We need a driverless pallet stacker. Our customers run small warehouses and machine halls where one person spends half the shift moving pallets between the line and low racking. The truck has to fetch a pallet, find its own way without wires or tape in the floor, put the load up and come back. It carries 1,500 kg with the load centre 600 mm from where the pallet stops, and lifts it 2,400 mm, in under 25 seconds when full. Walking pace is enough, say 1.5 m/s. It runs indoors on level sealed concrete, with joints up to 2 mm out of line. It must get three hours out of a charge and then charge itself at a dock. The sites have 24 V chargers.

The pallets are 1,200 by 1,000 mm to ISO 6780, open underneath, on three runners, and entered from the 1,000 mm end. The middle runner is 160 mm wide, the outer edges of the two openings are 710 mm apart, and the openings are 100 mm high. With the forks down the truck must pass a 2.1 m doorway, and it may be at most 1.1 m wide and 2.5 m long. Keep it under 1,200 kg, because that's what the delivery tail lift takes. People walk in the same aisles, so work to ISO 3691-4. It must notice somebody lying on the floor, which means looking no higher than 200 mm.

We'd build about 150 a year. We're steel fabricators with a small machine shop. There's room for one dedicated forming tool on the whole truck, no more. Our deburring drum takes pieces up to 300 mm; anything longer is dressed by hand, so watch the length of exposed edges.

---

**Where the load stands**

The 1,200 kg limit settles the layout. A counterbalanced truck would carry the load centre at least 0.8 m ahead of its front axle, a moment of 1,500 × 0.8 = 1,200 kg m. A 1,200 kg truck with its centre of mass a full metre behind that axle would only just balance it. So I put wheels under the load. Legs outside the pallet would need more than 1,000 mm between them, and two legs of 110 mm then break the 1.1 m width. The pallets are open below, so the legs can run under the forks, between the runners.

The forks are 180 mm wide and 680 mm across, which leaves 15 mm outside each fork in the openings. Their tops lie at 90 mm, 10 mm under the deck boards. Each blade is a channel, open below, over a leg 60 mm thick. The load rollers are 85 mm in diameter and the blade's underside is at 84 mm, so each blade needs a window for them.

The pallet stops at the fork heels, 84 mm from the back plate. Its centre then lies 1,359 mm behind the drive wheel, on a wheelbase of 1,460 mm. The legs take 1,500 × 1,359 / 1,460 = 1,396 kg of load and roughly 300 kg of truck, so about 850 kg each. Two rollers in tandem share that on a rocker: 425 kg each against a rating of 650 kg. The leg bends by 8.3 kN × 0.82 m at the sill, or 104 MPa in S355.

**Getting 2.4 m out of a 2.1 m doorway**

A single-stage mast would need rails about 2.9 m tall. Two nested stages stand 1,730 mm high. Two cylinders raise the inner stage 1,200 mm, and two leaf chains over pulleys on its head raise the carriage as far again. One central cylinder would push 33 kN into the middle of the head bar, 578 mm between its plates; a 20 by 45 mm bar would see about 700 MPa, so it would have to be about twice as deep. Two cylinders push on lugs in front of the rails.

The force is (2 × 1,636 + 115) kg × 9.81 = 33 kN with estimated carriage and mast masses. Two 45 mm bores give 3,181 mm², so the pressure is 104 bar under a relief set at 140. The pump's 12 l/min moves the rods at 63 mm/s. Each 32 mm rod carries 16.6 kN over 1.28 m; taken as pinned at both ends, it buckles at about 64 kN. Each chain pulls 8 kN against a strength of 75 kN.

The load's moment belongs in the rollers. A carriage roller takes 14.7 kN × 0.827 m / 0.32 m / 2 = 19 kN of its static 60 kN. The rods' seats slide 5 mm each way, so the rods don't fight the rollers. An outer rail sees (14.7 × 0.779 + 29.4 × 0.112) / 2 = 7.4 kN m, or 87 MPa. That leaves out the local bending of the 15 mm flange under a roller's 19 kN, which I must work out before release. A 20 mm tie props each rail against its side wall at 830 mm. I estimate up to 125 MPa there, still to be tested.

The fork's corner is the other hard spot. I cut each rib in one piece with a heel 220 mm tall, so the moment turns the corner in unwelded plate. Where the heel runs out, 7.36 kN × 0.57 m gives about 130 MPa. My estimate beside the heel slots is 195 MPa, also to be tested.

**Driving and steering**

Two driven wheels steered by speed difference are tempting, but the load rollers can't steer. The truck must turn about a point on their line, and two fixed drive wheels at the other end would scrub. One wheel that drives and turns ±90° solves it, with a sprung castor on each side against rocking.

The motor's 7.1 N m through 22:1 gives about 145 N m after losses, or 1.26 kN at the 230 mm wheel. Rolling at 2 % takes 0.49 kN, which leaves 0.3 m/s² for 2,500 kg. The 16 N m brake gives 3.1 kN, or 1.2 m/s², if the tyre grips at 0.53. That needs a test.

The drive wheel carries about 800 kg less the castors' 2 kN, or 5.8 kN. With a third of its 75 mm width as the lever, turning on the spot takes about 0.6 × 5.8 kN × 25 mm = 87 N m. The steering servo gives 0.64 × 40 × 5 = 128 N m, about 115 after losses, at 90°/s. Its pinion and ring gear need a true 165 mm between centres, so the seats in the drive plate are milled in one set-up after the chassis has been welded.

**Seeing, stopping and charging**

A navigation scanner on the top tie looks out above 1,760 mm, over the inner mast's 1,730 mm at travelling height. A safety scanner on the bumper shelf looks 188 mm above the floor, with a sensing edge round the bumper. The safety controller drops both main contactors, drive torque and brake. One of its two-pole outputs also feeds the pump contactor and lowering valve.

The 24 V, 200 Ah lithium iron phosphate battery holds 4.8 kWh, which allows 1.6 kW on average over three hours. Copper strips on the right wall meet the dock and stay dead until it has been reached. The fork sensors' cable runs loose inside a hose over its own pulley; the hose takes the pull, and a spring keeps it taut. The traction motor's leads hang in a loop for the steering.

**Made by fabricators**

At 150 a year I use plate, bar and mast channel: S235 for the body and the mast ties, S355 for sill, legs, mast rails, carriage and fork blades. Plate is cut by laser or flame, bent and welded. The mast ties and collars are bent from rolled flat bar, whose edges come rounded. Most exposed cut pieces under 300 mm are tumbled; most longer ones get a 0.25 mm break by hand, and the legs a milled 1 mm chamfer. The length dressed by hand has yet to be added up. Pulleys, axles and gears are turned, and the gears then hobbed. Gearbox, cylinders, power pack, bearings and most of the electrics are bought.

The one forming tool goes to the hood, vacuum-formed in ABS. That asks for 1.5° of draft at the sides and broad blends, and the 6 mm sheet thins to about 3 mm.

The chassis is welded, milled and painted first. The load rollers drop into the legs from above, and castors and wheel drive go in from below. Then come cylinders, inner mast and carriage from above, then chains, power pack and electrics. Shims under the side pads take up the scatter of the welded mast. For service the hood comes away at one plug, and the battery lifts out once the deck is off.

**Check against the brief**

- Load, 1,500 kg at 600 mm: to be tested. Rollers, rods and chains carry it by calculation; rail flanges, fork heels, wall ties and stability at full height are still open.
- Lift: met, 2 × 1,200 = 2,400 mm of fork travel. Time: met by calculation, about 20 s of the 25 allowed.
- Speed: met hood first with the mast down, 1.5 m/s with the wheel at 125 rpm; motor and gearbox allow 152. Missed forks first, at 0.3 m/s until that end has its own scanners.
- Size: met, 990 mm wide (limit 1,100), 2,195 mm long (2,500), 1,840 mm high (2,100).
- Mass: about 1,000 kg by estimate, to be weighed.
- Pallet: met, 15 mm outside each fork and 10 mm above.
- Finding its own way: to be tested. The raised mast and its load hide part of the scanner's view to the rear.
- Floor joints: the rockers follow them. Starting against a 2 mm joint with a full load takes about 3.1 kN of the 3.5 kN peak, so to be tested.
- Three hours: to be tested on a real route. Docking and charging at 24 V: to be tested with the sites' chargers.
- ISO 3691-4: scan height met at the bumper end, at 188 mm; missed at the fork end, where no safety scanner looks. The safety functions are still to be validated.

The weak spots come from my own choices. The legs are only 500 mm apart, so sideways stability at full height needs a tilt test and may cut the load allowed up there. Less than 1,500 kg would miss the brief: the castors would then need stiffer springs, or the buyer would have to be asked about a lower load. A skid of 12 mm flat bar under each end of the sill stands 8 mm above the floor and catches the truck once it leans about 1.4°. Before release the truck must pass that test with the skids fitted. No safety scanner covers the fork end, so the truck is held to 0.3 m/s when the forks lead, as it is whenever the mast is up. That end needs safety scanners of its own, looking no higher than 200 mm, before any truck goes among people. A pallet on the forks hides the floor beyond it from them, so people must be kept out wherever the truck moves forks first with one. The brief has them in the same aisles, so the buyer must be asked whether that can be done; there is no answer yet. The model still lacks the fork-end scanners. To be worked out are a place from which they see past the carriage, and a safety controller with more inputs, as all 14 sockets of this one are taken. The 800 mm wide pallets and closed-base pallets don't fit.

design.py (build123d, millimetres) builds the pieces and their assembly, and ends with product, the parts list, where each made piece names the folder of its shop programs. Its other words: bodies: what moves as one, the first standing still; joins: how the copies of a body hold; joints: a tree, each at 0 in the pose drawn; holds_by: the pair that keeps a setting, or hand, or load; stops: copies that meet at the end of a range; couples: gears, screws, belts and cables; rolls: how it runs on the floor; springs: their two ends; cables: drawn only; order: each copy with the way it comes from, and how far; show: about six seconds of the product at work; along: threaded on before the wire is fixed; carries: the load of its use; yearly: how many are made in a year; spec: the ratings, loads, sizes and flows of such a product; drives: what moves each axis; tools: tool points with their payload; unit: two parts of one bought reducer or screw. Part 1 of 5:

FILE: design.py
"""Laser-guided pallet stacker: 1,500 kg, 2,400 mm of lift, 24 V.

The hood faces -y and the forks +y. x = 0 is the centre line, y = 0 the rear edge of the side walls.
"""

import math
from bisect import bisect
from functools import cache
from itertools import accumulate

from build123d import *


# Body
HALF_WIDTH, SHEET = 450, 6
INSIDE = HALF_WIDTH - SHEET
NOSE_Y, NOSE_R, NOSE_ANGLE, NOSE_CORNER = -765, 1500, 12, 120
WALL_FOOT, WALL_STEP, WALL_TOP = 35, -215, 830
FOOT_BLOCK_Y, FOOT_BLOCK_TOP, FOOT_BLOCK_BEVEL, FOOT_BLOCK_T = 80, 190, 20, 50
MAST_PIN_AT, MAST_PIN_D, MAST_PIN_SCREW = (20, 145), 50, 10  # y, z
VENT_Y, VENT_Z, VENT_PITCH, VENT_SIZE, VENT_TILT = -275, 585, 110, (120, 15), 10
SIDE_GUARD_TOP, SIDE_GUARD_T = 820, 3
WALL_FOLD, FOLD_FOOT, FOLD_RELIEF = 15, 225, 10  # the right wall's rear edge is folded in toward the mast: outer radius, lower end, and the relief under it
WALL_TIE_W, WALL_TIE_TAIL, WALL_TIE_WRAP, WALL_TIE_TOE = 38, 20, 40, 15  # beside the wall; along the rail's back; round its front flange, and the depth there
PARTITION_Y, PARTITION_TOP = -350, 880  # its rear face
CABLE_SLOT, CABLE_SLOT_SIZE = (250, 675), (70, 190)  # x, z: beside the battery, which lifts out past the harness
CONDUIT_SLOT, CONDUIT_SLOT_SIZE = (400, 750), (72, 110)
HOSE_SLOT, HOSE_SLOT_SIZE, SLOT_R = (245, 505), (50, 70), 20
LEAD_HOLE = 14  # for one lead in its grommet
EDGE_BREAK = 0.25  # dressed by hand before welding and painting, on cut pieces that are too long to tumble

# Hood
HOOD_SHEET, HOOD_WALL = 6, 3  # the sheet, and what is left of it after forming
HOOD_FOOT, HOOD_REAR, HOOD_TOP, HOOD_GAP = 310, -420, 930, 2
HOOD_LEAN, HOOD_LEAN_OVER = 30, 340  # the nose leans back so far over this height
HOOD_DRAFT, CROWN_SLOPE = 1.5, 3
SLOPE_Y, SLOPE_Z, SLOPE_ANGLE = -725, 700, 43  # the plane of the panel
HOLLOW_X, SHOULDER_X, SHOULDER_RISE = 205, 390, 90
HOOD_CORNER, HOOD_EDGE, HOOD_CROWN = 160, 60, 35  # width of the blends: in plan, along the rim, over the top
CREASE_STEP, CREASE_WIDTH = 1.5, 12
HOOD_BACK = -400  # the forming tool's base
LOWER_CREASE, UPPER_CREASE = (350, 690), (640, 800)  # height at the nose and at the tool's base
HOOD_SEAM = [(-595, HOOD_FOOT), (-575, 580), (-520, 835), (-495, 875), (-455, 890)]  # y, z: two arcs
NOSE_SCREW_X, NOSE_SCREW_Z, EAR_SCREW = 135, 335, (HOOD_REAR - 12, HOOD_SEAM[-1][1] + 8)
TAB_T, NOSE_TAB, EAR_TAB = 6, 44, (62, 22)
PAD_T, SEAL_T, SQUEEZE = 4, 2, 0.2  # rubber washers behind and on the hood

# Skirt and deck, each a gap away from the hood
SKIRT_REAR, SKIRT_Z = HOOD_SEAM[0][0] + HOOD_GAP, (70, HOOD_FOOT - HOOD_GAP)
DECK_T, DECK_LIP, DECK_SCREW_DROP = 2, 20, 12
DECK_ARC = [(HOOD_REAR + HOOD_GAP, HOOD_TOP - HOOD_GAP), (-270, 900), (-130, 835)]  # y, z of its top
LEDGE_Y, LEDGE_HALF, LEDGE_H, LEDGE_T = (HOOD_REAR - 15, -385), 435, 28, 3  # under the hood's rear edge
SEAL_HALF, SEAL_SIZE = 380, (10, 4)  # foam strip on the ledge

# Control panel
PANEL_UP, PANEL_SIZE, PANEL_R, PANEL_T = 195, (375, 210), 20, 3
GASKET_T, GASKET_SQUEEZE = 3, 0.9
PANEL_WINDOW, PANEL_WINDOW_R, PANEL_SCREWS = (330, 165), 12, (350, 185)
SCREEN_X, SCREEN_BEZEL, SCREEN_GLASS, SCREEN_CUT, SCREEN_SCREWS = -8, (204, 152), (156, 116), (180, 124), (160, 139)
BUTTON_X, BUTTON_PITCH, BUTTON_HOLE = 140, 55, 22.3  # IEC 60947-5-1, 22 mm

# Bumper
BUMPER_HALF, BUMPER_Y, BUMPER_R, BUMPER_ANGLE, BUMPER_CORNER, BUMPER_REAR = 470, -885, 1150, 16, 110, -640
SHELF_TOP, CARRIER_T, CARRIER_H = 125, 5, 50
EDGE_T, EDGE_H, LIGHT_W, LIGHT_H = 24, 55, 14, 8
EDGE_RAIL_H, EDGE_RAIL_T, EDGE_RAIL_BASE, EDGE_RAIL_WALL, EDGE_RAIL_MOUTH = 30, 8, 3, 1.5, 24
EDGE_SCREW_RUN, EDGE_SCREW_Y = 365, -665  # along the bow from its middle; on its ends
LOW_SCANNER_Y, LOW_SCANNER_SCREWS, LOW_GUARD_T, LOW_GUARD_H, LOW_GUARD_BACK = -820, 110, 3, 105, 48
LOW_SCANNER_W, LOW_SCANNER_H, LOW_WINDOW = 60, 86, (44, 72)  # it scans at the window's middle, 188 above the floor: under the 200 of a lying person, ISO 3691-4
FENCE_T, FENCE_HALF, FENCE_FRONT, FENCE_BACK, FENCE_Z, FENCE_WINDOW = 2, 42, -46, 32, (12, 45), (50, 22)
LOW_CABLE_Z, NOSE_CABLE_HOLE, EDGE_CABLE_HOLE = 160, 25, 8

# Charging plate and sounder, on the right wall
CHARGE_AT, CHARGE_SIZE, CHARGE_T, CHARGE_BEVEL = (-350, 175), (410, 185), 22, 16
STRIP_SIZE, STRIP_T, STRIP_SINK, STRIP_PITCH, STRIP_SCREW_PITCH = (310, 32), 6, 4, 90, 135
STRIP_R, STRIP_PLAY, CHARGE_SINK = 6, 0.6, (20, 10)
CHARGE_SLEEVE, CONTACT_SLEEVE, TERMINAL_NUT = 10, 12, 24  # metal carries each clamp through the acetal
CHARGE_SCREWS, CHARGE_GROOVES, GROOVE_W, GROOVE_DEEP = 245, 35, 4, 3
SOUNDER_AT, SOUNDER_SIZE, SOUNDER_SCREWS, GRILLE_SLOTS, GRILLE_PITCH = (-305, 755), (80, 75, 22), 60, 11, 4.5

# Sill and legs
FRAME_FOOT, FRAME_T, SILL_Y = 20, 60, (-120, 100)
FRAME_TOP = FRAME_FOOT + FRAME_T
SKID_SIZE, SKID_BEVEL, SKID_INSET = (75, 200), 6, 6  # flat bar under each end of the sill, set in for its weld
LEG_X, LEG_W, LEG_END = 250, 110, 1020
TENON, WELD_BEVEL = 120, 8  # each leg is let so far into the sill, and welded all round in a bevel
LEG_BREAK = 1  # milled round the flame-cut edges, and countersunk at the holes
ROCKER_Y, LOAD_PITCH, LOAD_D, LOAD_W, AXLE_D, SHIM_T = 920, 110, 85, 70, 20, 1
ROCKER_T, ROCKER_H, STOP_HOLE = 8, 40, 30  # the rocker swings until its axles meet these holes in the leg
ROCKER_X = LOAD_W / 2 + SHIM_T + ROCKER_T / 2
ROCKER_SWING = round(math.degrees((STOP_HOLE - AXLE_D) / LOAD_PITCH), 1)
LEG_SLOT, SLOT_ROOT, SLOT_CORNER, SLOT_MOUTH = 2 * ROCKER_X + ROCKER_T + 1, ROCKER_Y - LOAD_PITCH, 12, 3
AXLE_PIN, PIVOT_PIN, PIVOT_PIN_X = 4, 6, 50  # spring pins
LOAD_BEARING, BEARING_GRIP = (20, 47, 14), 0.02  # 6204; housing seats N7

# Outer mast
RAIL_X, RAIL_Y, RAIL_DEPTH, RAIL_FLANGE, RAIL_WALL, MAST_TOP = INSIDE - FOOT_BLOCK_T, 40, 120, 50, 15, 1730
RAIL_FRONT = RAIL_Y - RAIL_DEPTH / 2
TIE_T, TIE_R = 12, 32  # flat bar and the outer radius of its bends
MID_TIE_Y, MID_TIE_Z, MID_TIE_H = -135, 1135, 75
COLLAR_Y, COLLAR_Z, COLLAR_H, COLLAR_END = -195, 1415, 45, 290
TOP_TIE_Z = MAST_TOP - COLLAR_H
POST_X, POST_W, POST_HOLE_X, POST_HOLE_Z = 345, 75, (8, 26), (-75, -25, 25, 75)
POST_H = TOP_TIE_Z - COLLAR_Z - COLLAR_H
PLATE = 20  # most heavy plate
CONDUIT_D, CONDUIT_Y, TWIN_CLAMP_Z, CLIP_ARM = 16, (28, 88), (1005, 1130), 20
TOP_CONDUIT_Z, TOP_CLIP_X, TOP_CLIP_Y = 1720, (170, 290), -40
SPARE_CLIP_X, RAIL_CLIP_Z = (-340, -235), 1305
SWITCH_LEAD_HOLE = (370, -145)
BRACKET_T, BRACKET_RELIEF = 25, 8  # the plate that holds cylinder and chain anchor, and its rounded relief for the inner rail

# Lift
STROKE, MAST_RAISED = 1200, 15  # the forks go twice as far, and stand at travelling height
CYLINDER_X, CYLINDER_Y, CYLINDER_D, CYLINDER_BORE, ROD_D = 350, -72, 56, 45, 32
CYLINDER_L, CYLINDER_BASE, PISTON_L, SPIGOT, PORT_Z = 1400, 45, 60, (24, 15), 25
PORT_D, PORT_PITCH, PORT_DEEP, PORT_SPOT, HOSE_END_L = 16.7, 1.337, 14, (27, 3.5), 48  # G3/8 to ISO 228
INNER_X, INNER_Z, INNER_ROLLERS = RAIL_X - RAIL_FLANGE - 5, (95, 1715), (150, 490)  # heights when lowered
HEAD_FRONT, HEAD_H, HEAD_BAR_H, FOOT_BAR, LUG_Z = -120, 170, 45, (624, 80), 1585
LUG_HALF, LUG_END, LUG_R, LUG_GUSSET, DISC_D, DISC_T, ROD_STUD, STOP_DROP = 48, 39, 20, (60, 70, 8), 60, 12, 85, 10
BUSH_D, BUSH_FLANGE, BUSH_BORE, SLIDE_WASHER, ROD_SLEEVE = 64, 8, 40, (32, 54, 1.5), 30  # the mast's head floats 5 each way on the rods, clear of the lug's 6 mm fillets
BUSH_PROUD, ROD_PLAY = 3, 0.5  # the turned bush stands through the lug, so the play holds on plate 0.6 under to 1.3 over size (EN 10029)
ROD_SEAT_Z = LUG_Z - BUSH_FLANGE - SLIDE_WASHER[2]
ROD_SLEEVE_L = LUG_Z + PLATE + BUSH_PROUD + ROD_PLAY - ROD_SEAT_Z
CHAIN_X, PULLEY_Y, PULLEY_Z, PULLEY_R = 265, -62, 1600, 54
CHAIN_PITCH, CHAIN_T, CHAIN_W, CHAIN_PLATE = 19.05, 18, 27.4, 3.2  # leaf chain BL634 (ISO 4347 LH1234), laced 3 x 4: pitch, plate height, pin length, plate
PULLEY_D, PULLEY_W, PULLEY_FLANGE, PULLEY_BEARING = 124, 36, 3.5, (30, 62, 16)  # 6206
LINE_D, LINE_PULLEY_R, LINE_PULLEY_D, LINE_PULLEY_W, LINE_PIN_D = 12, 66, 140, 24, 12
AXLE_SHOULDER = INNER_X - RAIL_FLANGE - CHAIN_X - PULLEY_W / 2
AXLE_END = AXLE_SHOULDER + PULLEY_W + 6
LINE_X = INNER_X - RAIL_FLANGE - AXLE_END - (LINE_PULLEY_W + 1) / 2
KEEPER, KEEPER_GAP = (30, 75, 6), 5  # over each pulley
TAIL_D, TAIL_GUIDE, TAIL_TRAVEL, TAIL_TOP, TAIL_L = 16, 16.2, (-10, 25), 40, 115  # the line's sprung end on the carriage
TAIL_SPRING, TAIL_SPRING_FREE, TAIL_SPRING_COILS = (2, 25, 70), 100, 9  # wire, outside, fitted length: 30 to 80 N
GLAND_AT, GLAND_BRACKET, GLAND_THREAD, GLAND_SCREWS = (LINE_X, -160, 1235), (45, 3), 20, 22
GLAND_SCREW_Z = MID_TIE_Z + MID_TIE_H - 15
STUB_SPIGOT, STUB_SHOULDER, STUB_SEAT, STUB_PAD = (30, 7), (52, 5), (40, 31), (20, 10)  # diameter, length
ROLLER_D, ROLLER_W, ROLLER_RACE, PAD_HEAD = 89.5, 25.4, 54, (32, 3)  # the oversize that suits the track
PAD_SHIM = 0.5  # under each side pad; it is chosen from 0 to 1 to suit the welded mast, and leaves 1 of side play in each stage
ANCHOR_THREAD, ANCHOR_STUD, ANCHOR_HEAD, ANCHOR_PIN = 16, 85, (28, 32), 8
ANCHOR_TONGUE, ANCHOR_SLOT = 3, (7, 21)  # a slot on each side of the tongue takes one pack of two inner plates
ANCHOR_RISE, ANCHOR_EYE = 40, 23  # its head above the plate, which leaves 20 of take-up at each end of a chain, and its pin above that
TEE_HALF, TEE_H, TEE_SCREW_Y = 22, 42, -28
ENCODER_AT, ENCODER_SCREWS, ENCODER_LEAD_Z = (-100, 45), 100, 600

# Carriage and forks, heights when lowered
BACK_Y, BACK_T, BACK_HALF, BACK_TOP, ARM_Z = 110, 25, 340, 470, (165, 205)
CHEEK_X, CHEEK_FRONT, CHEEK_Z, CARRIAGE_ROLLERS = INNER_X - RAIL_FLANGE - 5, 10, (95, 510), (150, 470)
ANCHOR_BAR_Z, ANCHOR_BAR_FRONT = 250, -28
HEEL_Y = BACK_Y + BACK_T
FORK_L, FORK_W, FORK_H, FORK_TOP, FORK_T, FORK_R = 1150, 180, 60, 90, 6, 14
TIP_L, TIP_HALF, TIP_R, TIP_H = 210, 45, 30, 45
WINDOW_Y, WINDOW_SIZE = 920, (95, 200)
RIB_X, RIB_T, HEEL, HEEL_TOP, HEEL_R = 60, 15, (45, 220), 12, 80  # each rib rises into a heel, so deep and high
HEEL_FOOT = round(HEEL[0] + HEEL_R * math.tan(math.atan2(HEEL[1], HEEL[0] - HEEL_TOP) / 2))  # where the heel's radius runs out on the rib
HEEL_TOE = round(HEEL_FOOT - math.sqrt(HEEL_R ** 2 - (HEEL_R - FORK_T) ** 2))  # where it leaves the blade's top
FORK_LEAD_X, FORK_LEAD_Z, FORK_SLEEVE = LEG_X - (RIB_X + RIB_T + FORK_W / 2 - FORK_T) / 2, 68, 7  # between rib and side of the blade
# The pallet is 1200 x 1000 to ISO 6780, open below, on three runners along its length, and is entered from its 1000 end. Its openings reach from 160 to 710 across and are
# 100 high, so the forks (320 to 680 across, 90 high) have 15 a side, and the legs stand on the floor between the runners. 800 wide pallets and those with a closed base don't fit.
PALLET_L, PALLET_H = 1200, 144
LOAD_Y = HEEL_Y + HEEL_TOE + PALLET_L / 2  # the pallet stops at the heels
GUARD_T, GUARD_W, GUARD_FOOT, GUARD_R = 8, 55, 15, 36
SENSOR_D, SENSOR_L, JUNCTION_AT, JUNCTION_SCREWS, FORK_LEAD_HOLE = 18, 44, (140, 22), 104, (115, 70)
PALLET_SENSOR_Z = PALLET_H - 26  # it looks at the middle runner under the deck boards
SENSOR_BACK, SENSOR_TAB_W, SENSOR_WINDOW = 14, 50, 24  # the tip sensors stand so far behind the nose

# Navigation scanner
NAV_Y, NAV_Z, NAV_SIZE, NAV_PLATE_W, NAV_PLATE_SCREWS = -250, 1725, 106, 150, 110
NAV_FEET = [(-42, 34), (42, 34), (0, -42)]

# Drive and steering
STEER_Y, WHEEL_D, WHEEL_W, WHEEL_PCD, WHEEL_WEB = -540, 230, 75, 90, (10, 22)
DRIVE_PLATE_TOP, NECK_HOLE, SEAT_DEEP, SLEW_PLAY = 290, 164, 2, 0.16
SLEW_BORE, SLEW_PITCH, SLEW_D, SLEW_H, SLEW_INNER_PCD, SLEW_OUTER_PCD, SLEW_SCREWS, SLEW_SINK = 115, 178, 240, 28, 139, 217, 8, 8.6
SLEW_Z = DRIVE_PLATE_TOP - SEAT_DEEP
GEAR_Z = SLEW_Z + SLEW_H
MODULE, GEAR_TEETH, PINION_TEETH, BACKLASH, GEAR_HUB, GEAR_H, PINION_H = 2.5, 110, 22, 0.1, (165, 2), 27, 29
GEAR_SINK = (15, 9)
PINION_X = -MODULE * (GEAR_TEETH + PINION_TEETH) / 2
MOTOR_Z, MOTOR_D, MOTOR_L, MOTOR_FLANGE, MOTOR_PCD, MOTOR_PILOT, SHAFT_D = GEAR_Z + GEAR_H, 165, 245, (220, 14), 196, 80, 20
BRAKE_D, BRAKE_H, BRAKE_PCD = 128, 48, 112
LAYSHAFT_X, BEVEL_RATIO, HELICAL_RATIO = 85, 5.5, 4
STEER_PLATE_Z, STEER_PLATE_T, STEER_POSTS = 352, 10, [(0, 62), (0, -62), (-46, 0)]
POST_D, POST_SPIGOT, POST_SEAT, POST_SPOT, SEAT_PLAY = 22, (14, 4), 5, 24, 0.04  # spigots at both ends of the posts fix the gears' centres
TOOLING_HOLES = [(-250, -420), (250, -420), (250, -650)]
STEER_PCD, STEER_PILOT, STEER_SHAFT, STEER_KEY = 52, 40, 14, (5, 9.3)  # key to DIN 6885: width, reach from the axis
CASTOR_AT, CASTOR_D, CASTOR_H, CASTOR_TRAIL, CASTOR_HOLES = (320, -500), 125, 155, 38, (105, 80)
CASTOR_BRACKET, CASTOR_BRACKET_T = (180, 120), 8  # its seams keep clear of the steering posts' holes
FRONT_CABLE_HOLE, GROMMET_HOLE = (60, -718), 32
FAN_AT, FAN_SIZE, FAN_H, FAN_SCREWS, FAN_THREAD, FAN_BORE = (-290, -632), 120, 38, 105, 9, 116

# Power pack, battery and electrics
PACK_X, PACK_Z, PACK_OFF, PACK_SCREWS = 285, 515, 90, (-5, 45)
PUMP_SCREWS, TANK_SCREWS, VALVE_AT, FILLER_AT = [(-54, -54), (54, 54)], [(-74, 0), (74, 0)], (-25, 5), (-58, -98)
TANK_X, TANK_Y, TANK_H, TANK_R, TANK_WALL = (-85, 145), (-140, 78), 175, 25, 3  # 8 l, filled with 6.5 l of oil while the forks are down
UNION_NECK = 20  # brings the pump union's hexagon through the partition to a spanner
BATTERY_AT, BATTERY_SIZE, BATTERY_SCREWS = (-110, -270), (580, 140, 480), (620, 80)  # it lifts out in front of the mast ties
PLUG_X, PLUG_SIZE, PLUG_PITCH, BATTERY_CAN_X = 50, (108, 70, 33), 35, -60  # on the battery's lid
TRAY_X, TRAY_Z, TRAY_T, TRAY_SPACER = (-435, 200), (390, 860), 5, 8
TRAY_FACE = PARTITION_Y - SHEET - TRAY_SPACER - TRAY_T
TRAY_SCREWS = [(x, z) for x in (TRAY_X[0] + 14, TRAY_X[1] - 14) for z in (TRAY_Z[0] + 14, TRAY_Z[1] - 14)]
ROW_Z, ROW_PITCH, STUD_PITCH = 500, 42, 45  # contactors and heavy fuses stand in one row, joined by busbars
ROW = [-72 + k * ROW_PITCH for k in range(7)]
UNITS = {  # width, height, depth, and x, z of each
    "Traction drive": (190, 160, 75, [(-320, 500)]),
    "Steering drive": (80, 130, 45, [(-155, 500)]),
    "Contactor": (40, 90, 49, [(ROW[k], ROW_Z) for k in (3, 2, 0, 6)]),  # first and second main, pump, charging
    "Main fuse": (30, 90, 49, [(ROW[4], ROW_Z + STUD_PITCH)]),
    "Charging fuse": (30, 90, 49, [(ROW[5], ROW_Z)]),
    "Pump fuse": (30, 90, 49, [(ROW[1], ROW_Z)]),
    "Precharge unit": (72, 26, 30, [(ROW[2], 408)]),
    "Steering fuse": (20, 50, 25, [(-128, 635)]),
    "Logic fuse": (20, 50, 25, [(50, 650)]),
    "Minus post": (30, 70, 22, [(118, 662)]),
    "Cable clamp": (140, 22, 75, [(-296, 612)]),
    "Computer": (170, 110, 55, [(-320, 785)]),
    "Safety controller": (168, 100, 45, [(-120, 785)]),
    "Converter": (72, 60, 35, [(-40, 650)]),
    "Radio": (90, 44, 30, [(-365, 665)]),
    "Hood socket": (32, 60, 28, [(-1, 790)]),
}
UNIT_EAR, UNIT_EAR_T, COIL_PLUG, HOOD_PLUG, HOOD_PLUG_DEEP = 14, 4, (13, 35), (26, 50, 52), 12
HEAVY_D, PUMP_LEAD_D, LEAD_D = 13, 11, 10  # cable of 50, 35 and 25 mm2
STUDDED = ("Contactor", "Main fuse", "Charging fuse", "Pump fuse", "Minus post")
STUD_D, STUD_L, STUD_BOSS = 8, 20, (18, 6)
STUD_WASHER, STUD_SPRING = (8.4, 16, 1.6), (8.4, 16, 0.5)  # ISO 7089 and DIN 137
DRIVE_STUDS, DRIVE_STUD_Z, DRIVE_STEP = [-32 + 28 * k for k in range(5)], 20, 49  # U, V, W, minus and plus, on a step in the traction drive's face
BAR_W, BAR_T, BAR_END = 20, 5, 13  # copper flat, 320 A to DIN 43671
LUG_SIZES = {  # DIN 46235 for M8, by the cable's diameter: eye to end, barrel's length and diameter, palm's width and thickness
    HEAVY_D: (52, 28, 14.5, 20, 4.5), PUMP_LEAD_D: (42, 20, 12.5, 17, 4.3), LEAD_D: (38, 20, 10, 16, 3),
}
ISOLATOR_AT, ISOLATOR_SIZE, ISOLATOR_SCREWS, ISOLATOR_STUDS = (300, -183, 812), (72, 72, 40), (56, 56), 36  # x, y, and z of its top
HANDLE_D, HANDLE_H, HANDLE_STEM, HANDLE_COLLAR = 54, 28, (12, 20), (16, 4)  # the collar keeps the stem in the switch
WELL_W, WELL_FRONT, WELL_T, WELL_GAP, HAND_HOLE = 110, -240, 3, 3, (96, 84)  # the isolator lies in a well under the deck's rear slope, beside the battery
BOARD_AT, BOARD_SIZE, BOARD_T, BOARD_HOLES, BOARD_SPACER = (105, 785), (170, 90), 1.6, (160, 80), 10
TERMINAL_Y = 38
TERMINALS = {  # x on the board, and its top (1) or bottom (-1) edge
    "Safe supply": (-58, 1), "Host bus": (-24, 1), "Buttons": (0, 1), "Supply": (55, 1),
    "Valve": (-67, -1), "Pump coil": (-47, -1), "Charging coil": (-21, -1),
    "Sensors": (1, -1), "Field bus": (25, -1), "Beacon": (42, -1), "Light strip": (54, -1), "Sounder": (66, -1),
}

PITCH = {3: 0.5, 4: 0.7, 5: 0.8, 6: 1, 8: 1.25, 10: 1.5, 12: 1.75, 16: 2, 20: 2.5}
CLEAR = {3: 3.4, 4: 4.5, 5: 5.5, 6: 6.6, 8: 9, 10: 11, 12: 13.5, 16: 17.5, 20: 22}
SUNK = {6: 13.4, 8: 17.9}  # countersinks for ISO 10642
NUT = {5: (8, 4.7), 8: (13, 6.8), 16: (24, 14.8), 20: (30, 18)}  # ISO 4032: across flats, height
LOCK_COLLAR = {5: 1.5, 20: 6}  # ISO 7040: height of the nylon insert
CIRCLIP = {30: (28.6, 1.5), 40: (37.5, 1.75)}  # DIN 471: groove, thickness
SIDES = (1, -1)
UP, DOWN, RIGHT, LEFT, REAR, FRONT = (0, 0, 1), (0, 0, -1), (1, 0, 0), (-1, 0, 0), (0, 1, 0), (0, -1, 0)


# Features

def sin(angle):
    return math.sin(math.radians(angle))


def cos(angle):
    return math.cos(math.radians(angle))


def tan(angle):
    return math.tan(math.radians(angle))


def circle_of(diameter, count, start=0):
    return [(diameter / 2 * cos(start + 360 * k / count), diameter / 2 * sin(start + 360 * k / count)) for k in range(count)]


def corners_of(size, centre=(0, 0)):
    return [(centre[0] + a * size[0] / 2, centre[1] + b * size[1] / 2) for a in SIDES for b in SIDES]


def facing(point, way):
    """The place at a point, with z along a way."""
    return Location(Plane(point, z_dir=way))


def outline(corners):
    """A flat face through corners (x, y) or (x, y, radius)."""
    points, turns = [Vector(*c[:2]) for c in corners], []
    for k, corner in enumerate(corners):
        p, radius = points[k], corner[2] if len(corner) > 2 else 0
        back, on = (points[k - 1] - p).normalized(), (points[(k + 1) % len(points)] - p).normalized()
        half = back.get_angle(on) / 2
        turns.append((p + back * (radius / tan(half)), p + (back + on).normalized() * (radius / sin(half) - radius), p + on * (radius / tan(half))) if radius else (p,))
    edges = []
    for before, turn in zip(turns[-1:] + turns, turns):
        edges += [Edge.make_line(before[-1], turn[0])] if (before[-1] - turn[0]).length > 1e-6 else []
        edges += [Edge.make_three_point_arc(*turn)] if len(turn) == 3 else []
    face = Face(Wire(edges))
    return face if face.normal_at().Z > 0 else -face


def beside(line, distance):
    """The line that runs so far to the left of a line of corners."""
    points, shifted = [Vector(*c[:2]) for c in line], []
    ways = [(b - a).normalized() for a, b in zip(points, points[1:])]
    for corner, p, a, b in zip(line, points, ways[:1] + ways, ways + ways[-1:]):
        p += Vector(-a.Y - b.Y, a.X + b.X) * (distance / (1 + a.dot(b)))
        shifted.append((p.X, p.Y, corner[2] - math.copysign(1, a.cross(b).Z) * distance) if len(corner) > 2 else (p.X, p.Y))
    return shifted


def strip(line, thickness):
    """The section of a bent strip that lies to the left of a line."""
    return outline(line + beside(line, thickness)[::-1])


def mirrored(half):
    """A right half of corners, and its left half after it."""
    return half + [(-c[0], *c[1:]) for c in half[::-1]]


def block(x, y, z, mode=Mode.ADD):
    with Locations((sum(x) / 2, sum(y) / 2, sum(z) / 2)):
        Box(abs(x[1] - x[0]), abs(y[1] - y[0]), abs(z[1] - z[0]), mode=mode)


def rod(diameter, start, way, length, mode=Mode.ADD):
    with Locations(facing(start, way)):
        Cylinder(diameter / 2, length, align=(Align.CENTER, Align.CENTER, Align.MIN), mode=mode)


def bore(diameter, start, way, length):
    rod(diameter, start, way, length, Mode.SUBTRACT)


def blind_thread(diameter, start, way, length):
    bore(diameter, start, way, length)
    bore(diameter - PITCH[diameter], start, way, length + 3 * PITCH[diameter])


def holes(diameter, places):
    """Round holes in the open sketch."""
    with Locations(*places):
        Circle(diameter / 2, mode=Mode.SUBTRACT)


def window(size, centre, radius):
    with Locations(centre):
        RectangleRounded(*size, radius, mode=Mode.SUBTRACT)


def break_edges(part, size, welded=()):
    """Chamfers the sharp outside edges of the open part, but for drilled holes and welded edges; size 0 leaves the piece as it is cut."""
    def sharp(edge):
        point = edge @ 0.5
        normals = [face.normal_at(point) for face in faces if edge in face.edges()]
        return not (edge.is_closed and edge.length < 100) and normals[0].get_angle(normals[-1]) > 30 and not part.is_inside(point + (normals[0] - normals[-1]) * 0.1)

    faces = part.faces()
    if size:
        chamfer([edge for edge in part.edges() if sharp(edge) and edge not in welded], size)


def spun(profile, mode=Mode.ADD):
    """Revolves corners (radius, z) about z."""
    revolve(Plane.XZ * outline(profile), Axis.Z, mode=mode)


def gear_section(teeth):
    """Involute teeth of 20 degrees, the first on +x."""
    pitch = MODULE * teeth / 2
    base, root, tip = pitch * cos(20), pitch - 1.25 * MODULE, pitch + MODULE

    def half(radius):
        pressure = math.acos(min(base / radius, 1))
        return math.degrees((math.pi * MODULE / 2 - BACKLASH) / (2 * pitch) + tan(20) - math.radians(20) - math.tan(pressure) + pressure)

    def at(radius, angle):
        return Vector(radius * cos(angle), radius * sin(angle))

    start, edges = max(base, root), []
    for k in range(teeth):
        a, step = 360 * k / teeth, 360 / teeth
        for side in SIDES:
            edges.append(Edge.make_three_point_arc(*(at(r, a + side * half(r)) for r in (start, pitch, tip))))
            edges += [Edge.make_line(at(root, a + side * half(start)), at(start, a + side * half(start)))] if start > root else []
        edges.append(Edge.make_three_point_arc(at(tip, a - half(tip)), at(tip, a), at(tip, a + half(tip))))
        edges.append(Edge.make_three_point_arc(at(root, a + half(start)), at(root, a + step / 2), at(root, a + step - half(start))))
    return Face(Wire(edges))


def bow(half, nose, radius, angle, corner, rear):
    """A front in plan, from its left end to its right end."""
    apex = nose - radius * (1 / cos(angle) - 1)
    return [(-half, rear), (-half, apex + half * tan(angle), corner), (0, apex, radius), (half, apex + half * tan(angle), corner), (half, rear)]


SKIRT_LINE = bow(HALF_WIDTH, NOSE_Y, NOSE_R, NOSE_ANGLE, NOSE_CORNER, SKIRT_REAR)
BUMPER_LINE = bow(BUMPER_HALF, BUMPER_Y, BUMPER_R, BUMPER_ANGLE, BUMPER_CORNER, BUMPER_REAR)
EDGE_SCREW_Z = SHELF_TOP - SHEET - CARRIER_H / 2
EDGE_SCREWS = [(Vector(s * EDGE_SCREW_RUN * cos(BUMPER_ANGLE), BUMPER_LINE[2][1] + EDGE_SCREW_RUN * sin(BUMPER_ANGLE), 0), Vector(s * sin(BUMPER_ANGLE), -cos(BUMPER_ANGLE), 0)) for s in SIDES]
EDGE_SCREWS += [(Vector(s * BUMPER_HALF, EDGE_SCREW_Y, 0), Vector(s, 0, 0)) for s in SIDES]


def unit_screws(name):
    width, height, _, places = UNITS[name]
    return [(x, z + s * (height + UNIT_EAR) / 2) if width < 60 else (x + s * (width + UNIT_EAR) / 2, z) for x, z in places for s in SIDES]


# Chassis

def make_sill(edge=EDGE_BREAK):
    with BuildPart() as sill:
        rear, half = SILL_Y[1], LEG_W / 2 + 0.5
        mortise = [(LEG_X + half, rear), (LEG_X + half, rear - TENON, 3), (LEG_X - half, rear - TENON, 3)]
        notch = [(LEG_X - half, rear - 20), (FORK_LEAD_X - 15, rear - 20, 8), (FORK_LEAD_X - 15, rear)]  # for the fork leads
        extrude(outline(mirrored([(INSIDE, SILL_Y[0]), (INSIDE, rear), *mortise, *notch])), FRAME_T)
        for side in SIDES:  # the cylinders' feet
            bore(SPIGOT[0] + 0.5, (side * CYLINDER_X, CYLINDER_Y, FRAME_T), DOWN, SPIGOT[1] + 3)
            blind_thread(5, (ENCODER_AT[0] + side * ENCODER_SCREWS / 2, ENCODER_AT[1], FRAME_T), DOWN, 12)
        blind_thread(6, (0, CYLINDER_Y + TEE_SCREW_Y, FRAME_T), DOWN, 14)
        break_edges(sill.part, edge)
    return sill.part


def make_skid():
    """Catches the truck as it starts to tip sideways; its top lies on z = 0."""
    half = SKID_SIZE[1] / 2
    with BuildPart() as skid:
        extrude(Plane.YZ * outline(mirrored([(half - SKID_BEVEL, -TIE_T), (half, SKID_BEVEL - TIE_T), (half, 0)])), SKID_SIZE[0] / 2, both=True)
    return skid.part


def leg_outline(slot):
    end = LEG_END - SILL_Y[1]
    return outline(mirrored([(LEG_W / 2, -TENON, 4), (LEG_W / 2, end, 5), (slot / 2, end, SLOT_MOUTH), (slot / 2, SLOT_ROOT - SILL_Y[1], SLOT_CORNER)]))


def make_leg():
    pivot, axle, edge, deep = ROCKER_Y - SILL_Y[1], LOAD_D / 2 - FRAME_FOOT, LEG_W / 2 + 1, WELD_BEVEL + 1
    with BuildPart() as leg:
        extrude(leg_outline(LEG_SLOT), FRAME_T)
        chamfer(leg.edges().filter_by(Plane.XY), LEG_BREAK)
        for z, way in ((FRAME_T, -1), (0, 1)):  # weld bevels round the tenon, top and bottom
            vee = outline([(-deep, z), (deep, z), (0, z + way * deep)])
            extrude(Pos(-edge, -TENON - 1) * (Plane.YZ * vee), 2 * edge, dir=RIGHT, mode=Mode.SUBTRACT)
            for side in SIDES:
                extrude(Pos(side * edge, -deep) * (Plane.XZ * vee), TENON, dir=FRONT, mode=Mode.SUBTRACT)
                with Locations(facing((side * edge, -deep, z), (0, 0, way))):
                    Cone(deep, 0, deep, align=(Align.CENTER, Align.CENTER, Align.MIN), mode=Mode.SUBTRACT)
        bore(AXLE_D, (LEG_W / 2, pivot, axle), LEFT, LEG_W)
        bore(PIVOT_PIN, (PIVOT_PIN_X, pivot, FRAME_T), DOWN, FRAME_T)
        for side in SIDES:
            bore(STOP_HOLE, (LEG_W / 2, pivot + side * LOAD_PITCH / 2, axle), LEFT, LEG_W)
        rims = leg.edges().filter_by(GeomType.CIRCLE).filter_by(lambda rim: math.isclose(2 * rim.radius, STOP_HOLE)).group_by(Axis.X)
        chamfer(rims[0] + rims[-1], LEG_BREAK)
    return leg.part


def make_rocker():
    """Two of these carry a leg's two rollers, and share its load between them."""
    with BuildPart() as rocker:
        with BuildSketch(Plane.YZ):
            SlotCenterToCenter(LOAD_PITCH, ROCKER_H)
            holes(AXLE_D, [(k * LOAD_PITCH / 2, 0) for k in (-1, 0, 1)])
        extrude(amount=ROCKER_T / 2, both=True)
        for side in SIDES:
            bore(AXLE_PIN, (0, side * LOAD_PITCH / 2, ROCKER_H / 2), DOWN, ROCKER_H)
    return rocker.part


def plain_axle():
    radius = AXLE_D / 2 - 0.02
    spun([(0, -LEG_W / 2), (radius - 1, -LEG_W / 2), (radius, 1 - LEG_W / 2), (radius, LEG_W / 2 - 1), (radius - 1, LEG_W / 2), (0, LEG_W / 2)])


def make_load_axle():
    with BuildPart() as axle:
        plain_axle()
        for side in SIDES:
            bore(AXLE_PIN, (AXLE_D / 2, 0, side * ROCKER_X), LEFT, AXLE_D)
    return axle.part


def make_rocker_pivot():
    with BuildPart() as pivot:
        plain_axle()
        bore(PIVOT_PIN, (AXLE_D / 2, 0, PIVOT_PIN_X), LEFT, AXLE_D)
    return pivot.part


def make_foot_block():
    rear, top = FOOT_BLOCK_Y, FOOT_BLOCK_TOP - FRAME_TOP
    with BuildPart() as foot:
        extrude(Plane.YZ * outline([(RAIL_FRONT, 0), (rear, 0), (rear, top - FOOT_BLOCK_BEVEL), (rear - FOOT_BLOCK_BEVEL, top), (RAIL_FRONT, top)]), FOOT_BLOCK_T)
        bore(MAST_PIN_D + 0.5, (0, MAST_PIN_AT[0], MAST_PIN_AT[1] - FRAME_TOP), RIGHT, FOOT_BLOCK_T)
        bore(MAST_PIN_SCREW, (FOOT_BLOCK_T / 2, MAST_PIN_AT[0], top), DOWN, FOOT_BLOCK_TOP - MAST_PIN_AT[1])
    return foot.part


def make_mast_pin():
    """Dowels the side wall to the mast's foot block."""
    with BuildPart() as pin:
        rod(MAST_PIN_D, (0, 0, 0), DOWN, SHEET + FOOT_BLOCK_T)
    return pin.part


def deck_arc(drop):
    """Three points of the arc that lies so far under the deck's top."""
    centre = Edge.make_three_point_arc(*DECK_ARC).arc_center
    return [Vector(p) + (centre - Vector(p)).normalized() * drop for p in DECK_ARC]


DECK_SCREWS = [tuple(Edge.make_three_point_arc(*deck_arc(DECK_SCREW_DROP)) @ along)[:2] for along in (0.1, 0.9)]


def wall_section(vents):
    seam = [(y + HOOD_GAP, z - HOOD_GAP) for y, z in HOOD_SEAM]
    front, crown, rear = deck_arc(DECK_T)
    with BuildSketch() as wall:
        with BuildLine():
            ThreePointArc(*seam[:3])
            ThreePointArc(*seam[2:])
            Polyline(seam[-1], (front.X, seam[-1][1]), front)
            ThreePointArc(front, crown, rear)
            Polyline(rear, (rear.X, WALL_TOP), (0, WALL_TOP), (0, FOOT_BLOCK_TOP), (FOOT_BLOCK_Y - FOOT_BLOCK_BEVEL, FOOT_BLOCK_TOP), (FOOT_BLOCK_Y, FOOT_BLOCK_TOP - FOOT_BLOCK_BEVEL),
                     (FOOT_BLOCK_Y, WALL_FOOT), (WALL_STEP + 15, WALL_FOOT), (WALL_STEP, SKIRT_Z[0]), (SKIRT_REAR, SKIRT_Z[0]), seam[0])
        make_face()
        half, bulge = VENT_SIZE[0] / 2, VENT_SIZE[1] / 2
        flank = Edge.make_three_point_arc((3 - half, 3), (0, bulge), (half - 3, 3))
        end = Edge.make_tangent_arc(flank @ 1, flank % 1, (half - 3, -3))
        vent = Face(Wire([edge.rotate(Axis.Z, turn) for turn in (0, 180) for edge in (flank, end)]))
        with Locations(*[Location((VENT_Y, VENT_Z - k * VENT_PITCH), VENT_TILT) for k in range(vents)]):
            add(vent, mode=Mode.SUBTRACT)
        holes(5, DECK_SCREWS)
        holes(MAST_PIN_D + 1, [MAST_PIN_AT])
    return Plane.YZ * wall.sketch


def make_left_wall(edge=EDGE_BREAK):
    section = wall_section(4)
    with BuildPart() as wall:
        extrude(section, SHEET, dir=RIGHT)
        break_edges(wall.part, edge)
    return wall.part


def make_right_wall(edge=EDGE_BREAK):
    section = wall_section(3)
    with BuildPart() as wall:
        extrude(section, SHEET, dir=RIGHT)
        block((0, SHEET), (-WALL_FOLD, 0), (FOLD_FOOT, WALL_TOP), Mode.SUBTRACT)
        with BuildSketch(Plane.YZ):
            with Locations((0, FOLD_FOOT - FOLD_RELIEF / 2)):
                SlotCenterToCenter(2 * (WALL_FOLD + 3), FOLD_RELIEF)
        extrude(amount=SHEET, mode=Mode.SUBTRACT)
        extrude(Plane.XY.offset(FOLD_FOOT) * strip([(SHEET, -2 * WALL_FOLD), (SHEET, 0, WALL_FOLD), (2 - FOOT_BLOCK_T, 0)], SHEET), WALL_TOP - PLATE - FOLD_FOOT, dir=UP)
        for side in SIDES:
            bore(6, (0, CHARGE_AT[0] + side * CHARGE_SCREWS / 2, CHARGE_AT[1]), RIGHT, SHEET)
            bore(30, (0, CHARGE_AT[0] + STRIP_SCREW_PITCH, CHARGE_AT[1] + side * STRIP_PITCH / 2), RIGHT, SHEET)  # air round the live studs
            bore(4, (0, SOUNDER_AT[0], SOUNDER_AT[1] + side * SOUNDER_SCREWS / 2), RIGHT, SHEET)
        bore(LEAD_HOLE, (0, *SOUNDER_AT), RIGHT, SHEET)
        break_edges(wall.part, edge, welded=wall.edges().filter_by_position(Axis.Z, WALL_TOP - PLATE - 1, WALL_TOP - PLATE + 1).filter_by(Plane.XY))
    return wall.part


def make_side_guard(edge=EDGE_BREAK):
    with BuildPart() as guard:
        extrude(strip([(-RAIL_X - 2, FOOT_BLOCK_Y), (-HALF_WIDTH, FOOT_BLOCK_Y, 2.5 * SIDE_GUARD_T), (-HALF_WIDTH, 0)], SIDE_GUARD_T), SIDE_GUARD_TOP - FOOT_BLOCK_TOP)
        break_edges(guard.part, edge)
    return guard.part


def make_wall_tie():
    """Props the mast against the side wall, and the bulkhead keeps it from turning. It is welded above and below, to both and round the rail's front corner."""
    toe, edge = RAIL_X - WALL_TIE_WRAP, INSIDE - WALL_TIE_W
    with BuildPart() as tie:
        extrude(outline([(INSIDE, SILL_Y[0]), (INSIDE, 0, WALL_FOLD), (RAIL_X, WALL_TIE_TAIL), (RAIL_X, RAIL_FRONT), (toe, RAIL_FRONT),
                         (toe, RAIL_FRONT - WALL_TIE_TOE, 5), (edge, RAIL_FRONT - WALL_TIE_WRAP, 20), (edge, SILL_Y[0])]), PLATE)
    return tie.part


def make_bulkhead(edge=EDGE_BREAK):
    with BuildPart() as bulkhead:
        with BuildSketch(Plane.XZ):
            add(outline(mirrored([(INSIDE, WALL_FOOT), (INSIDE, WALL_TOP)])))
            window(HOSE_SLOT_SIZE, HOSE_SLOT, SLOT_R)
            window(CONDUIT_SLOT_SIZE, CONDUIT_SLOT, SLOT_R)
            holes(GROMMET_HOLE, [(ENCODER_AT[0], ENCODER_LEAD_Z)])
        extrude(amount=SHEET)
        break_edges(bulkhead.part, edge)
    return bulkhead.part


def make_battery_floor():
    with BuildPart() as floor:
        with BuildSketch():
            add(outline(mirrored([(INSIDE, PARTITION_Y), (INSIDE, SILL_Y[0] - SHEET)])))
            holes(6, corners_of(BATTERY_SCREWS, BATTERY_AT))
        extrude(amount=SHEET)
    return floor.part


def make_partition(edge=EDGE_BREAK):
    with BuildPart() as partition:
        with BuildSketch(Plane.XZ):
            add(outline(mirrored([(INSIDE, SKIRT_Z[0]), (INSIDE, PARTITION_TOP)])))
            window(CABLE_SLOT_SIZE, CABLE_SLOT, SLOT_R)
            holes(GROMMET_HOLE, [(HOSE_SLOT[0], PACK_Z)])
            holes(CLEAR[10], [(PACK_X + x, PACK_Z) for x in PACK_SCREWS])
            holes(6, TRAY_SCREWS)
        extrude(amount=SHEET)
        break_edges(partition.part, edge)
    return partition.part


def make_drive_plate():
    """The seats of slewing ring and steering posts are milled in one set-up, and the threads cut, when the chassis has been welded."""
    line = beside(SKIRT_LINE, SHEET)
    with BuildPart() as plate:
        with BuildSketch():
            add(outline([(-INSIDE, PARTITION_Y - SHEET), *line[1:-1], (INSIDE, PARTITION_Y - SHEET)]))
            holes(NECK_HOLE, [(0, STEER_Y)])
            holes(GROMMET_HOLE, [FRONT_CABLE_HOLE])
            holes(FAN_BORE, [FAN_AT])
            holes(CLEAR[8], TOOLING_HOLES)
            holes(8, [(x, STEER_Y + y) for x, y in circle_of(SLEW_OUTER_PCD, SLEW_SCREWS)])
            holes(8, [(PINION_X + x, STEER_Y + y) for x, y in STEER_POSTS])
        extrude(amount=PLATE)
        bore(SLEW_D + SLEW_PLAY, (0, STEER_Y, PLATE), DOWN, SEAT_DEEP)  # the slewing ring's seat
        for x, y in STEER_POSTS:
            bore(POST_SPOT, (PINION_X + x, STEER_Y + y, PLATE), DOWN, SEAT_DEEP)
            bore(POST_SPIGOT[0], (PINION_X + x, STEER_Y + y, PLATE), DOWN, SEAT_DEEP + POST_SEAT)
        for x, y in corners_of((FAN_SCREWS, FAN_SCREWS), FAN_AT):
            blind_thread(4, (x, y, PLATE), DOWN, FAN_THREAD)
    return plate.part


def make_castor_bracket():
    half, height = CASTOR_BRACKET[0] / 2, DRIVE_PLATE_TOP - PLATE - CASTOR_H
    with BuildPart() as bracket:
        extrude(Plane.XZ * strip([(-half, height), (-half, 0, 2.5 * CASTOR_BRACKET_T), (half, 0, 2.5 * CASTOR_BRACKET_T), (half, height)], CASTOR_BRACKET_T), CASTOR_BRACKET[1] / 2, both=True)
        for x, y in corners_of(CASTOR_HOLES):
            bore(8, (x, y, 0), UP, CASTOR_BRACKET_T)
    return bracket.part


def make_skirt(edge=EDGE_BREAK):
    with BuildPart() as skirt:
        extrude(strip(SKIRT_LINE, SHEET), SKIRT_Z[1] - SKIRT_Z[0])
        bore(NOSE_CABLE_HOLE, (0, NOSE_Y - 1, LOW_CABLE_Z - SKIRT_Z[0]), REAR, SHEET + 2)
        break_edges(skirt.part, edge)
    return skirt.part


def make_bumper_shelf():
    with BuildPart() as shelf:
        with BuildSketch():
            add(outline(BUMPER_LINE))
            add(outline(SKIRT_LINE), mode=Mode.SUBTRACT)
            holes(5, [(s * LOW_SCANNER_SCREWS / 2, LOW_SCANNER_Y) for s in SIDES])
        extrude(amount=SHEET)
    return shelf.part


def make_bumper_carrier():
    with BuildPart() as carrier:
        extrude(strip(BUMPER_LINE, CARRIER_T), CARRIER_H / 2, both=True)
        for point, out in EDGE_SCREWS:
            bore(5, point, -out, CARRIER_T)
        bore(EDGE_CABLE_HOLE, (0, BUMPER_Y - 1, 0), REAR, CARRIER_T + 2)
    return carrier.part


def make_low_guard():
    bend, roof = 2.5 * LOW_GUARD_T, 45
    with BuildPart() as guard:
        extrude(Plane.YZ * strip([(-roof, 0), (LOW_GUARD_BACK, 0, bend), (LOW_GUARD_BACK, LOW_GUARD_H, bend), (-roof, LOW_GUARD_H)], LOW_GUARD_T), roof, both=True)
        block((-roof, roof), (-roof, 0), (LOW_GUARD_H - LOW_GUARD_T, LOW_GUARD_H), Mode.SUBTRACT)
        extrude(Plane.XY.offset(LOW_GUARD_H) * outline(mirrored([(roof, -roof, roof), (roof, 10)])), -LOW_GUARD_T)
        extrude(outline(mirrored([(LOW_SCANNER_SCREWS / 2 + 12, -16, 6), (LOW_SCANNER_SCREWS / 2 + 12, 16, 6)])), LOW_GUARD_T)
        for side in SIDES:
            bore(CLEAR[5], (side * LOW_SCANNER_SCREWS / 2, 0, 0), UP, LOW_GUARD_T)
        bore(NOSE_CABLE_HOLE, (0, LOW_GUARD_BACK, LOW_CABLE_Z - SHELF_TOP), FRONT, LOW_GUARD_T)
    return guard.part


def make_scanner_fence():
    bend, (foot, top) = 2.5 * FENCE_T, FENCE_Z
    with BuildPart() as fence:
        extrude(Plane.YZ * strip([(FENCE_FRONT, top), (FENCE_FRONT, 0, bend), (0, 0)], FENCE_T), FENCE_HALF - bend - 1, both=True)
        extrude(Plane.XY.offset(foot) * strip([(-FENCE_HALF, FENCE_BACK), (-FENCE_HALF, FENCE_FRONT, bend), (FENCE_HALF, FENCE_FRONT, bend), (FENCE_HALF, FENCE_BACK)], FENCE_T), top - foot)
        extrude(outline(mirrored([(LOW_SCANNER_SCREWS / 2 + 12, -16, 6), (LOW_SCANNER_SCREWS / 2 + 12, 30, 6)])), FENCE_T)
        with BuildSketch(Plane.XZ.offset(-FENCE_FRONT)):
            with Locations((0, (foot + top) / 2 - 2)):
                RectangleRounded(*FENCE_WINDOW, 3)
        extrude(amount=-FENCE_T, mode=Mode.SUBTRACT)
        for side in SIDES:
            bore(CLEAR[5], (side * LOW_SCANNER_SCREWS / 2, 0, 0), UP, FENCE_T)
    return fence.part


def make_nose_tab():
    with BuildPart() as tab:
        with BuildSketch():
            add(outline(mirrored([(NOSE_TAB / 2, DRIVE_PLATE_TOP - NOSE_SCREW_Z), (NOSE_TAB / 2, 10, 5)])))
            holes(5, [(0, 0)])
        extrude(amount=TAB_T)
    return tab.part

def make_ear_tab():
    with BuildPart() as tab:
        with BuildSketch(Plane.YZ):
            add(outline([(-9, 8, 3), (-9, 8 - EAR_TAB[1], 3), (EAR_TAB[0] - 9, 8 - EAR_TAB[1]), (EAR_TAB[0] - 9, 8)]))
            holes(5, [(0, 0)])
        extrude(amount=TAB_T)
    return tab.part


def deck_band(depth):
    top, under = deck_arc(0), deck_arc(depth)
    return Plane.YZ * Face(Wire([Edge.make_three_point_arc(*top), Edge.make_line(top[2], under[2]), Edge.make_three_point_arc(*under), Edge.make_line(under[0], top[0])]))


def under_deck(y, drop):
    """The point at y on the arc that lies so far under the deck's top."""
    arc = Edge.make_three_point_arc(*deck_arc(drop))
    return y, arc.arc_center.Y + math.sqrt(arc.radius ** 2 - (y - arc.arc_center.X) ** 2)


def hand_hole_plane():
    """It touches the deck over the isolator."""
    middle = Vector(under_deck(ISOLATOR_AT[1], 0))
    out = middle - Edge.make_three_point_arc(*DECK_ARC).arc_center
    return Plane((ISOLATOR_AT[0], middle.X, middle.Y), RIGHT, (0, out.X, out.Y))


def make_deck(edge=EDGE_BREAK):
    with BuildPart() as deck:
        extrude(deck_band(DECK_T), HALF_WIDTH, both=True)
        with BuildSketch(hand_hole_plane()):
            RectangleRounded(*HAND_HOLE, SLOT_R)
        extrude(amount=10, both=True, mode=Mode.SUBTRACT)
        break_edges(deck.part, edge)
    return deck.part


def make_isolator_well():
    """A tray on the bulkhead, so that the deck comes off without a cable on it."""
    _, middle, floor = ISOLATOR_AT
    half, bend = WELL_W / 2, 2.5 * WELL_T
    front, rear = [(y - middle, under_deck(y, DECK_T + WELL_GAP)[1] - floor) for y in (WELL_FRONT + bend + 1, SILL_Y[0] - SHEET)]
    with BuildPart() as well:
        extrude(Plane.XZ.offset(-rear[0]) * strip([(-half, front[1]), (-half, 0, bend), (half, 0, bend), (half, front[1])], WELL_T), rear[0] - front[0], dir=FRONT)
        extrude(Plane.YZ * outline([front, rear, (rear[0], front[1])]), half, both=True, mode=Mode.SUBTRACT)
        extrude(Plane.YZ * strip([(WELL_FRONT - middle, front[1]), (WELL_FRONT - middle, 0, bend), (0, 0)], WELL_T), half - bend - 1, both=True)
        bore(HANDLE_D + 2, (0, 0, 0), UP, WELL_T)
        for x, y in corners_of(ISOLATOR_SCREWS):
            bore(CLEAR[5], (x, y, 0), UP, WELL_T)
    return well.part


def make_deck_lip(edge=EDGE_BREAK):
    with BuildPart() as lip:
        extrude(deck_band(DECK_LIP), DECK_T, dir=RIGHT)
        for y, z in DECK_SCREWS:
            bore(CLEAR[5], (0, y, z), RIGHT, DECK_T)
        break_edges(lip.part, edge)
    return lip.part


def ledge_top():
    """The height at which the ledge's bend meets the underside of the deck."""
    under, radius = Edge.make_three_point_arc(*deck_arc(DECK_T)), 2.5 * LEDGE_T
    return under.arc_center.Y + math.sqrt((under.radius - radius) ** 2 - (LEDGE_Y[1] - radius - under.arc_center.X) ** 2) + radius


def make_deck_ledge():
    with BuildPart() as ledge:
        extrude(Plane.YZ * strip([(LEDGE_Y[1], -LEDGE_H), (LEDGE_Y[1], 0, 2.5 * LEDGE_T), (LEDGE_Y[0], 0)], LEDGE_T), LEDGE_HALF, both=True)
        for side in SIDES:  # clear of the hood's shoulders
            block((side * SEAL_HALF, side * LEDGE_HALF), (LEDGE_Y[0], HOOD_REAR + 5), (-LEDGE_T, 0), Mode.SUBTRACT)
    return ledge.part


# Hood and panel

def blend(a, b, width):
    """Distance from two faces that flow into each other over this width."""
    return max(a, b) + max(width - abs(a - b), 0) ** 3 / (6 * width ** 2)


def hood_depth(point):
    """How far a point lies outside the hood's skin: nose, sides, slope with its shoulders, and crown."""
    x, y, z = abs(point[0]), point[1], point[2]
    lean = HOOD_LEAN * (max(z - HOOD_FOOT + 20, 0) / HOOD_LEAN_OVER) ** 1.3
    nose = math.hypot(x, y - lean - NOSE_Y - NOSE_R) - NOSE_R + CREASE_STEP
    side = x - HALF_WIDTH - (y - HOOD_REAR + 100) * tan(HOOD_DRAFT)
    across = min(max((x - HOLLOW_X) / (SHOULDER_X - HOLLOW_X), 0), 1)
    slope = (z - SLOPE_Z) * cos(SLOPE_ANGLE) - (y - SLOPE_Y) * sin(SLOPE_ANGLE) - SHOULDER_RISE * across ** 2 * (3 - 2 * across)
    crown = z - HOOD_TOP - (y - HOOD_REAR) * tan(CROWN_SLOPE)
    return blend(blend(side, nose, HOOD_CORNER), blend(slope, crown, HOOD_CROWN * (1 + 2 * across)), HOOD_EDGE * (0.6 + 0.4 * across))


def hood_normal(point):
    return Vector(*(hood_depth(tuple(point + step)) - hood_depth(tuple(point - step)) for step in map(Vector, (RIGHT, REAR, UP)))).normalized()


def hood_skin(start, way):
    """Where a line from inside leaves the skin."""
    near, far = 0, 700
    for _ in range(20):
        middle = (near + far) / 2
        near, far = (middle, far) if hood_depth([s + w * middle for s, w in zip(start, way)]) < 0 else (near, middle)
    return Vector(*(s + w * near for s, w in zip(start, way)))


@cache
def hood_section(back_z, tilt, proud):
    """Outer and inner line of the section that starts at back_z and rises toward the nose by tilt."""
    fine = [hood_skin((0.8 * SHOULDER_X * cos(k / 2), HOOD_BACK, back_z), (cos(k / 2), -sin(k / 2) * cos(tilt), sin(k / 2) * sin(tilt))) for k in range(181)]
    run = [0, *accumulate((b - a).length for a, b in zip(fine, fine[1:]))]
    across, lines = Vector(0, sin(tilt), cos(tilt)), ([], [])
    for k in range(37):
        along = run[-1] * k / 36
        i = min(bisect(run, along), len(run) - 1) - 1
        point = fine[i] + (fine[i + 1] - fine[i]) * ((along - run[i]) / (run[i + 1] - run[i]))
        out = hood_normal(point)
        out -= across * out.dot(across)
        for line, depth in zip(lines, (proud, proud - HOOD_WALL)):
            line.append(point + out * (depth / out.dot(out)))
    for line in lines:
        line += [Vector(-p.X, p.Y, p.Z) for p in line[-2::-1]]
    ways = [[(line[min(k + 1, 72)] - line[max(k - 1, 0)]) / (2 if 0 < k < 72 else 1) for k in range(73)] for line in lines]
    return [[Edge.make_spline(line[k:k + 7], [way[k], way[k + 6]], parameters=list(range(7)), scale=False) for k in range(0, 72, 6)] for line, way in zip(lines, ways)]


def hood_bands():
    """The sections of the foot, the lower crease, the belly, the upper crease and the top."""
    def between(a, b, count):
        return [tuple(u + (v - u) * k / count for u, v in zip(a, b)) for k in range(count)] + [b]

    def tilted(rows):
        return [(back_z, math.degrees(math.atan2(nose_z - back_z, HOOD_BACK - NOSE_Y)), proud) for nose_z, back_z, proud in rows]

    low = [(*LOWER_CREASE, 2 * CREASE_STEP), (*(z + CREASE_WIDTH for z in LOWER_CREASE), CREASE_STEP)]
    high = [(*UPPER_CREASE, CREASE_STEP), (*(z + CREASE_WIDTH for z in UPPER_CREASE), 0)]
    foot = between((HOOD_FOOT - 18, HOOD_FOOT - 18, 2 * CREASE_STEP), low[0], 5)
    return [tilted(foot), tilted(low), tilted(between(low[1], high[0], 6)), tilted(high), between(tilted(high)[1], (860, 82, 0), 40)]


def hood_loft(room=False):
    """The formed shell before trimming, or the room inside it."""
    def rim(outer, inner):
        if room:
            return Wire([*inner, Edge.make_line(inner[0] @ 0, inner[-1] @ 1)])
        return Wire([*inner, Edge.make_line(inner[-1] @ 1, outer[-1] @ 1), *outer[::-1], Edge.make_line(outer[0] @ 0, inner[0] @ 0)])

    bands = [Solid.make_loft([rim(*hood_section(*row)) for row in band]) for band in hood_bands()]
    ends = [band.faces().filter_by(lambda face: len(face.edges()) > 4).sort_by(Axis.Z) for band in bands]
    return Solid(Shell([ends[0][0], *(face for band in bands for face in band.faces() if len(face.edges()) == 4), ends[-1][-1]])).fix()


SLOPE = Plane((0, SLOPE_Y + PANEL_UP * cos(SLOPE_ANGLE), SLOPE_Z + PANEL_UP * sin(SLOPE_ANGLE)), RIGHT, (0, -sin(SLOPE_ANGLE), cos(SLOPE_ANGLE)))
PANEL = SLOPE.offset(GASKET_T - GASKET_SQUEEZE + PANEL_T)


def hood_screws():
    """Each screw of the hood: its point on the outer skin, its way out, and its point on the tab."""
    screws = []
    for side in SIDES:
        out = Vector(side * NOSE_SCREW_X / NOSE_R, -math.sqrt(1 - (NOSE_SCREW_X / NOSE_R) ** 2), 0)
        tab = Vector(0, NOSE_Y + NOSE_R, NOSE_SCREW_Z) + out * (NOSE_R - SHEET - 1.2)
        screws.append((hood_skin(tuple(tab), tuple(out)) + out * (2 * CREASE_STEP), out, tab))
    for side in SIDES:
        tab = Vector(side * INSIDE, *EAR_SCREW)
        screws.append((hood_skin(tuple(tab), (side, 0, 0)), Vector(side, 0, 0), tab))
    return screws


def make_hood():
    shell = hood_loft()
    with BuildPart() as hood:
        with BuildSketch(Plane.YZ):  # trimmed along the seam with the side walls
            with BuildLine():
                ThreePointArc(*HOOD_SEAM[:3])
                ThreePointArc(*HOOD_SEAM[2:])
                Polyline(HOOD_SEAM[-1], (HOOD_REAR, HOOD_SEAM[-1][1]), (HOOD_REAR, HOOD_TOP + 50), (NOSE_Y - 50, HOOD_TOP + 50), (NOSE_Y - 50, HOOD_FOOT), HOOD_SEAM[0])
            make_face()
        extrude(amount=HALF_WIDTH + 50, both=True)
        with BuildSketch(SLOPE):
            RectangleRounded(*PANEL_WINDOW, PANEL_WINDOW_R)
            with Locations(*corners_of(PANEL_SCREWS)):
                Circle(CLEAR[5] / 2)
        extrude(amount=15, both=True, mode=Mode.SUBTRACT)
        for skin, out, _ in hood_screws():
            bore(CLEAR[6], skin + out * 5, -out, 15)
        add(shell, clean=False, mode=Mode.INTERSECT)
    return hood.part


def make_panel_gasket():
    with BuildPart() as gasket:
        with BuildSketch():
            RectangleRounded(*PANEL_SIZE, PANEL_R)
            window(PANEL_WINDOW, (0, 0), PANEL_WINDOW_R)
            holes(CLEAR[5], corners_of(PANEL_SCREWS))
        extrude(amount=GASKET_T)
    return gasket.part


def make_panel(edge=EDGE_BREAK):
    with BuildPart() as panel:
        with BuildSketch():
            RectangleRounded(*PANEL_SIZE, PANEL_R)
            window((SCREEN_CUT[0] + 1, SCREEN_CUT[1] + 1), (SCREEN_X, 0), 2)
            holes(CLEAR[3], corners_of(SCREEN_SCREWS, (SCREEN_X, 0)))
            holes(CLEAR[5], corners_of(PANEL_SCREWS))
            holes(BUTTON_HOLE, [(s * BUTTON_X, k * BUTTON_PITCH) for s in SIDES for k in (-1, 0, 1)])
        extrude(amount=-PANEL_T)
        break_edges(panel.part, edge)
    return panel.part
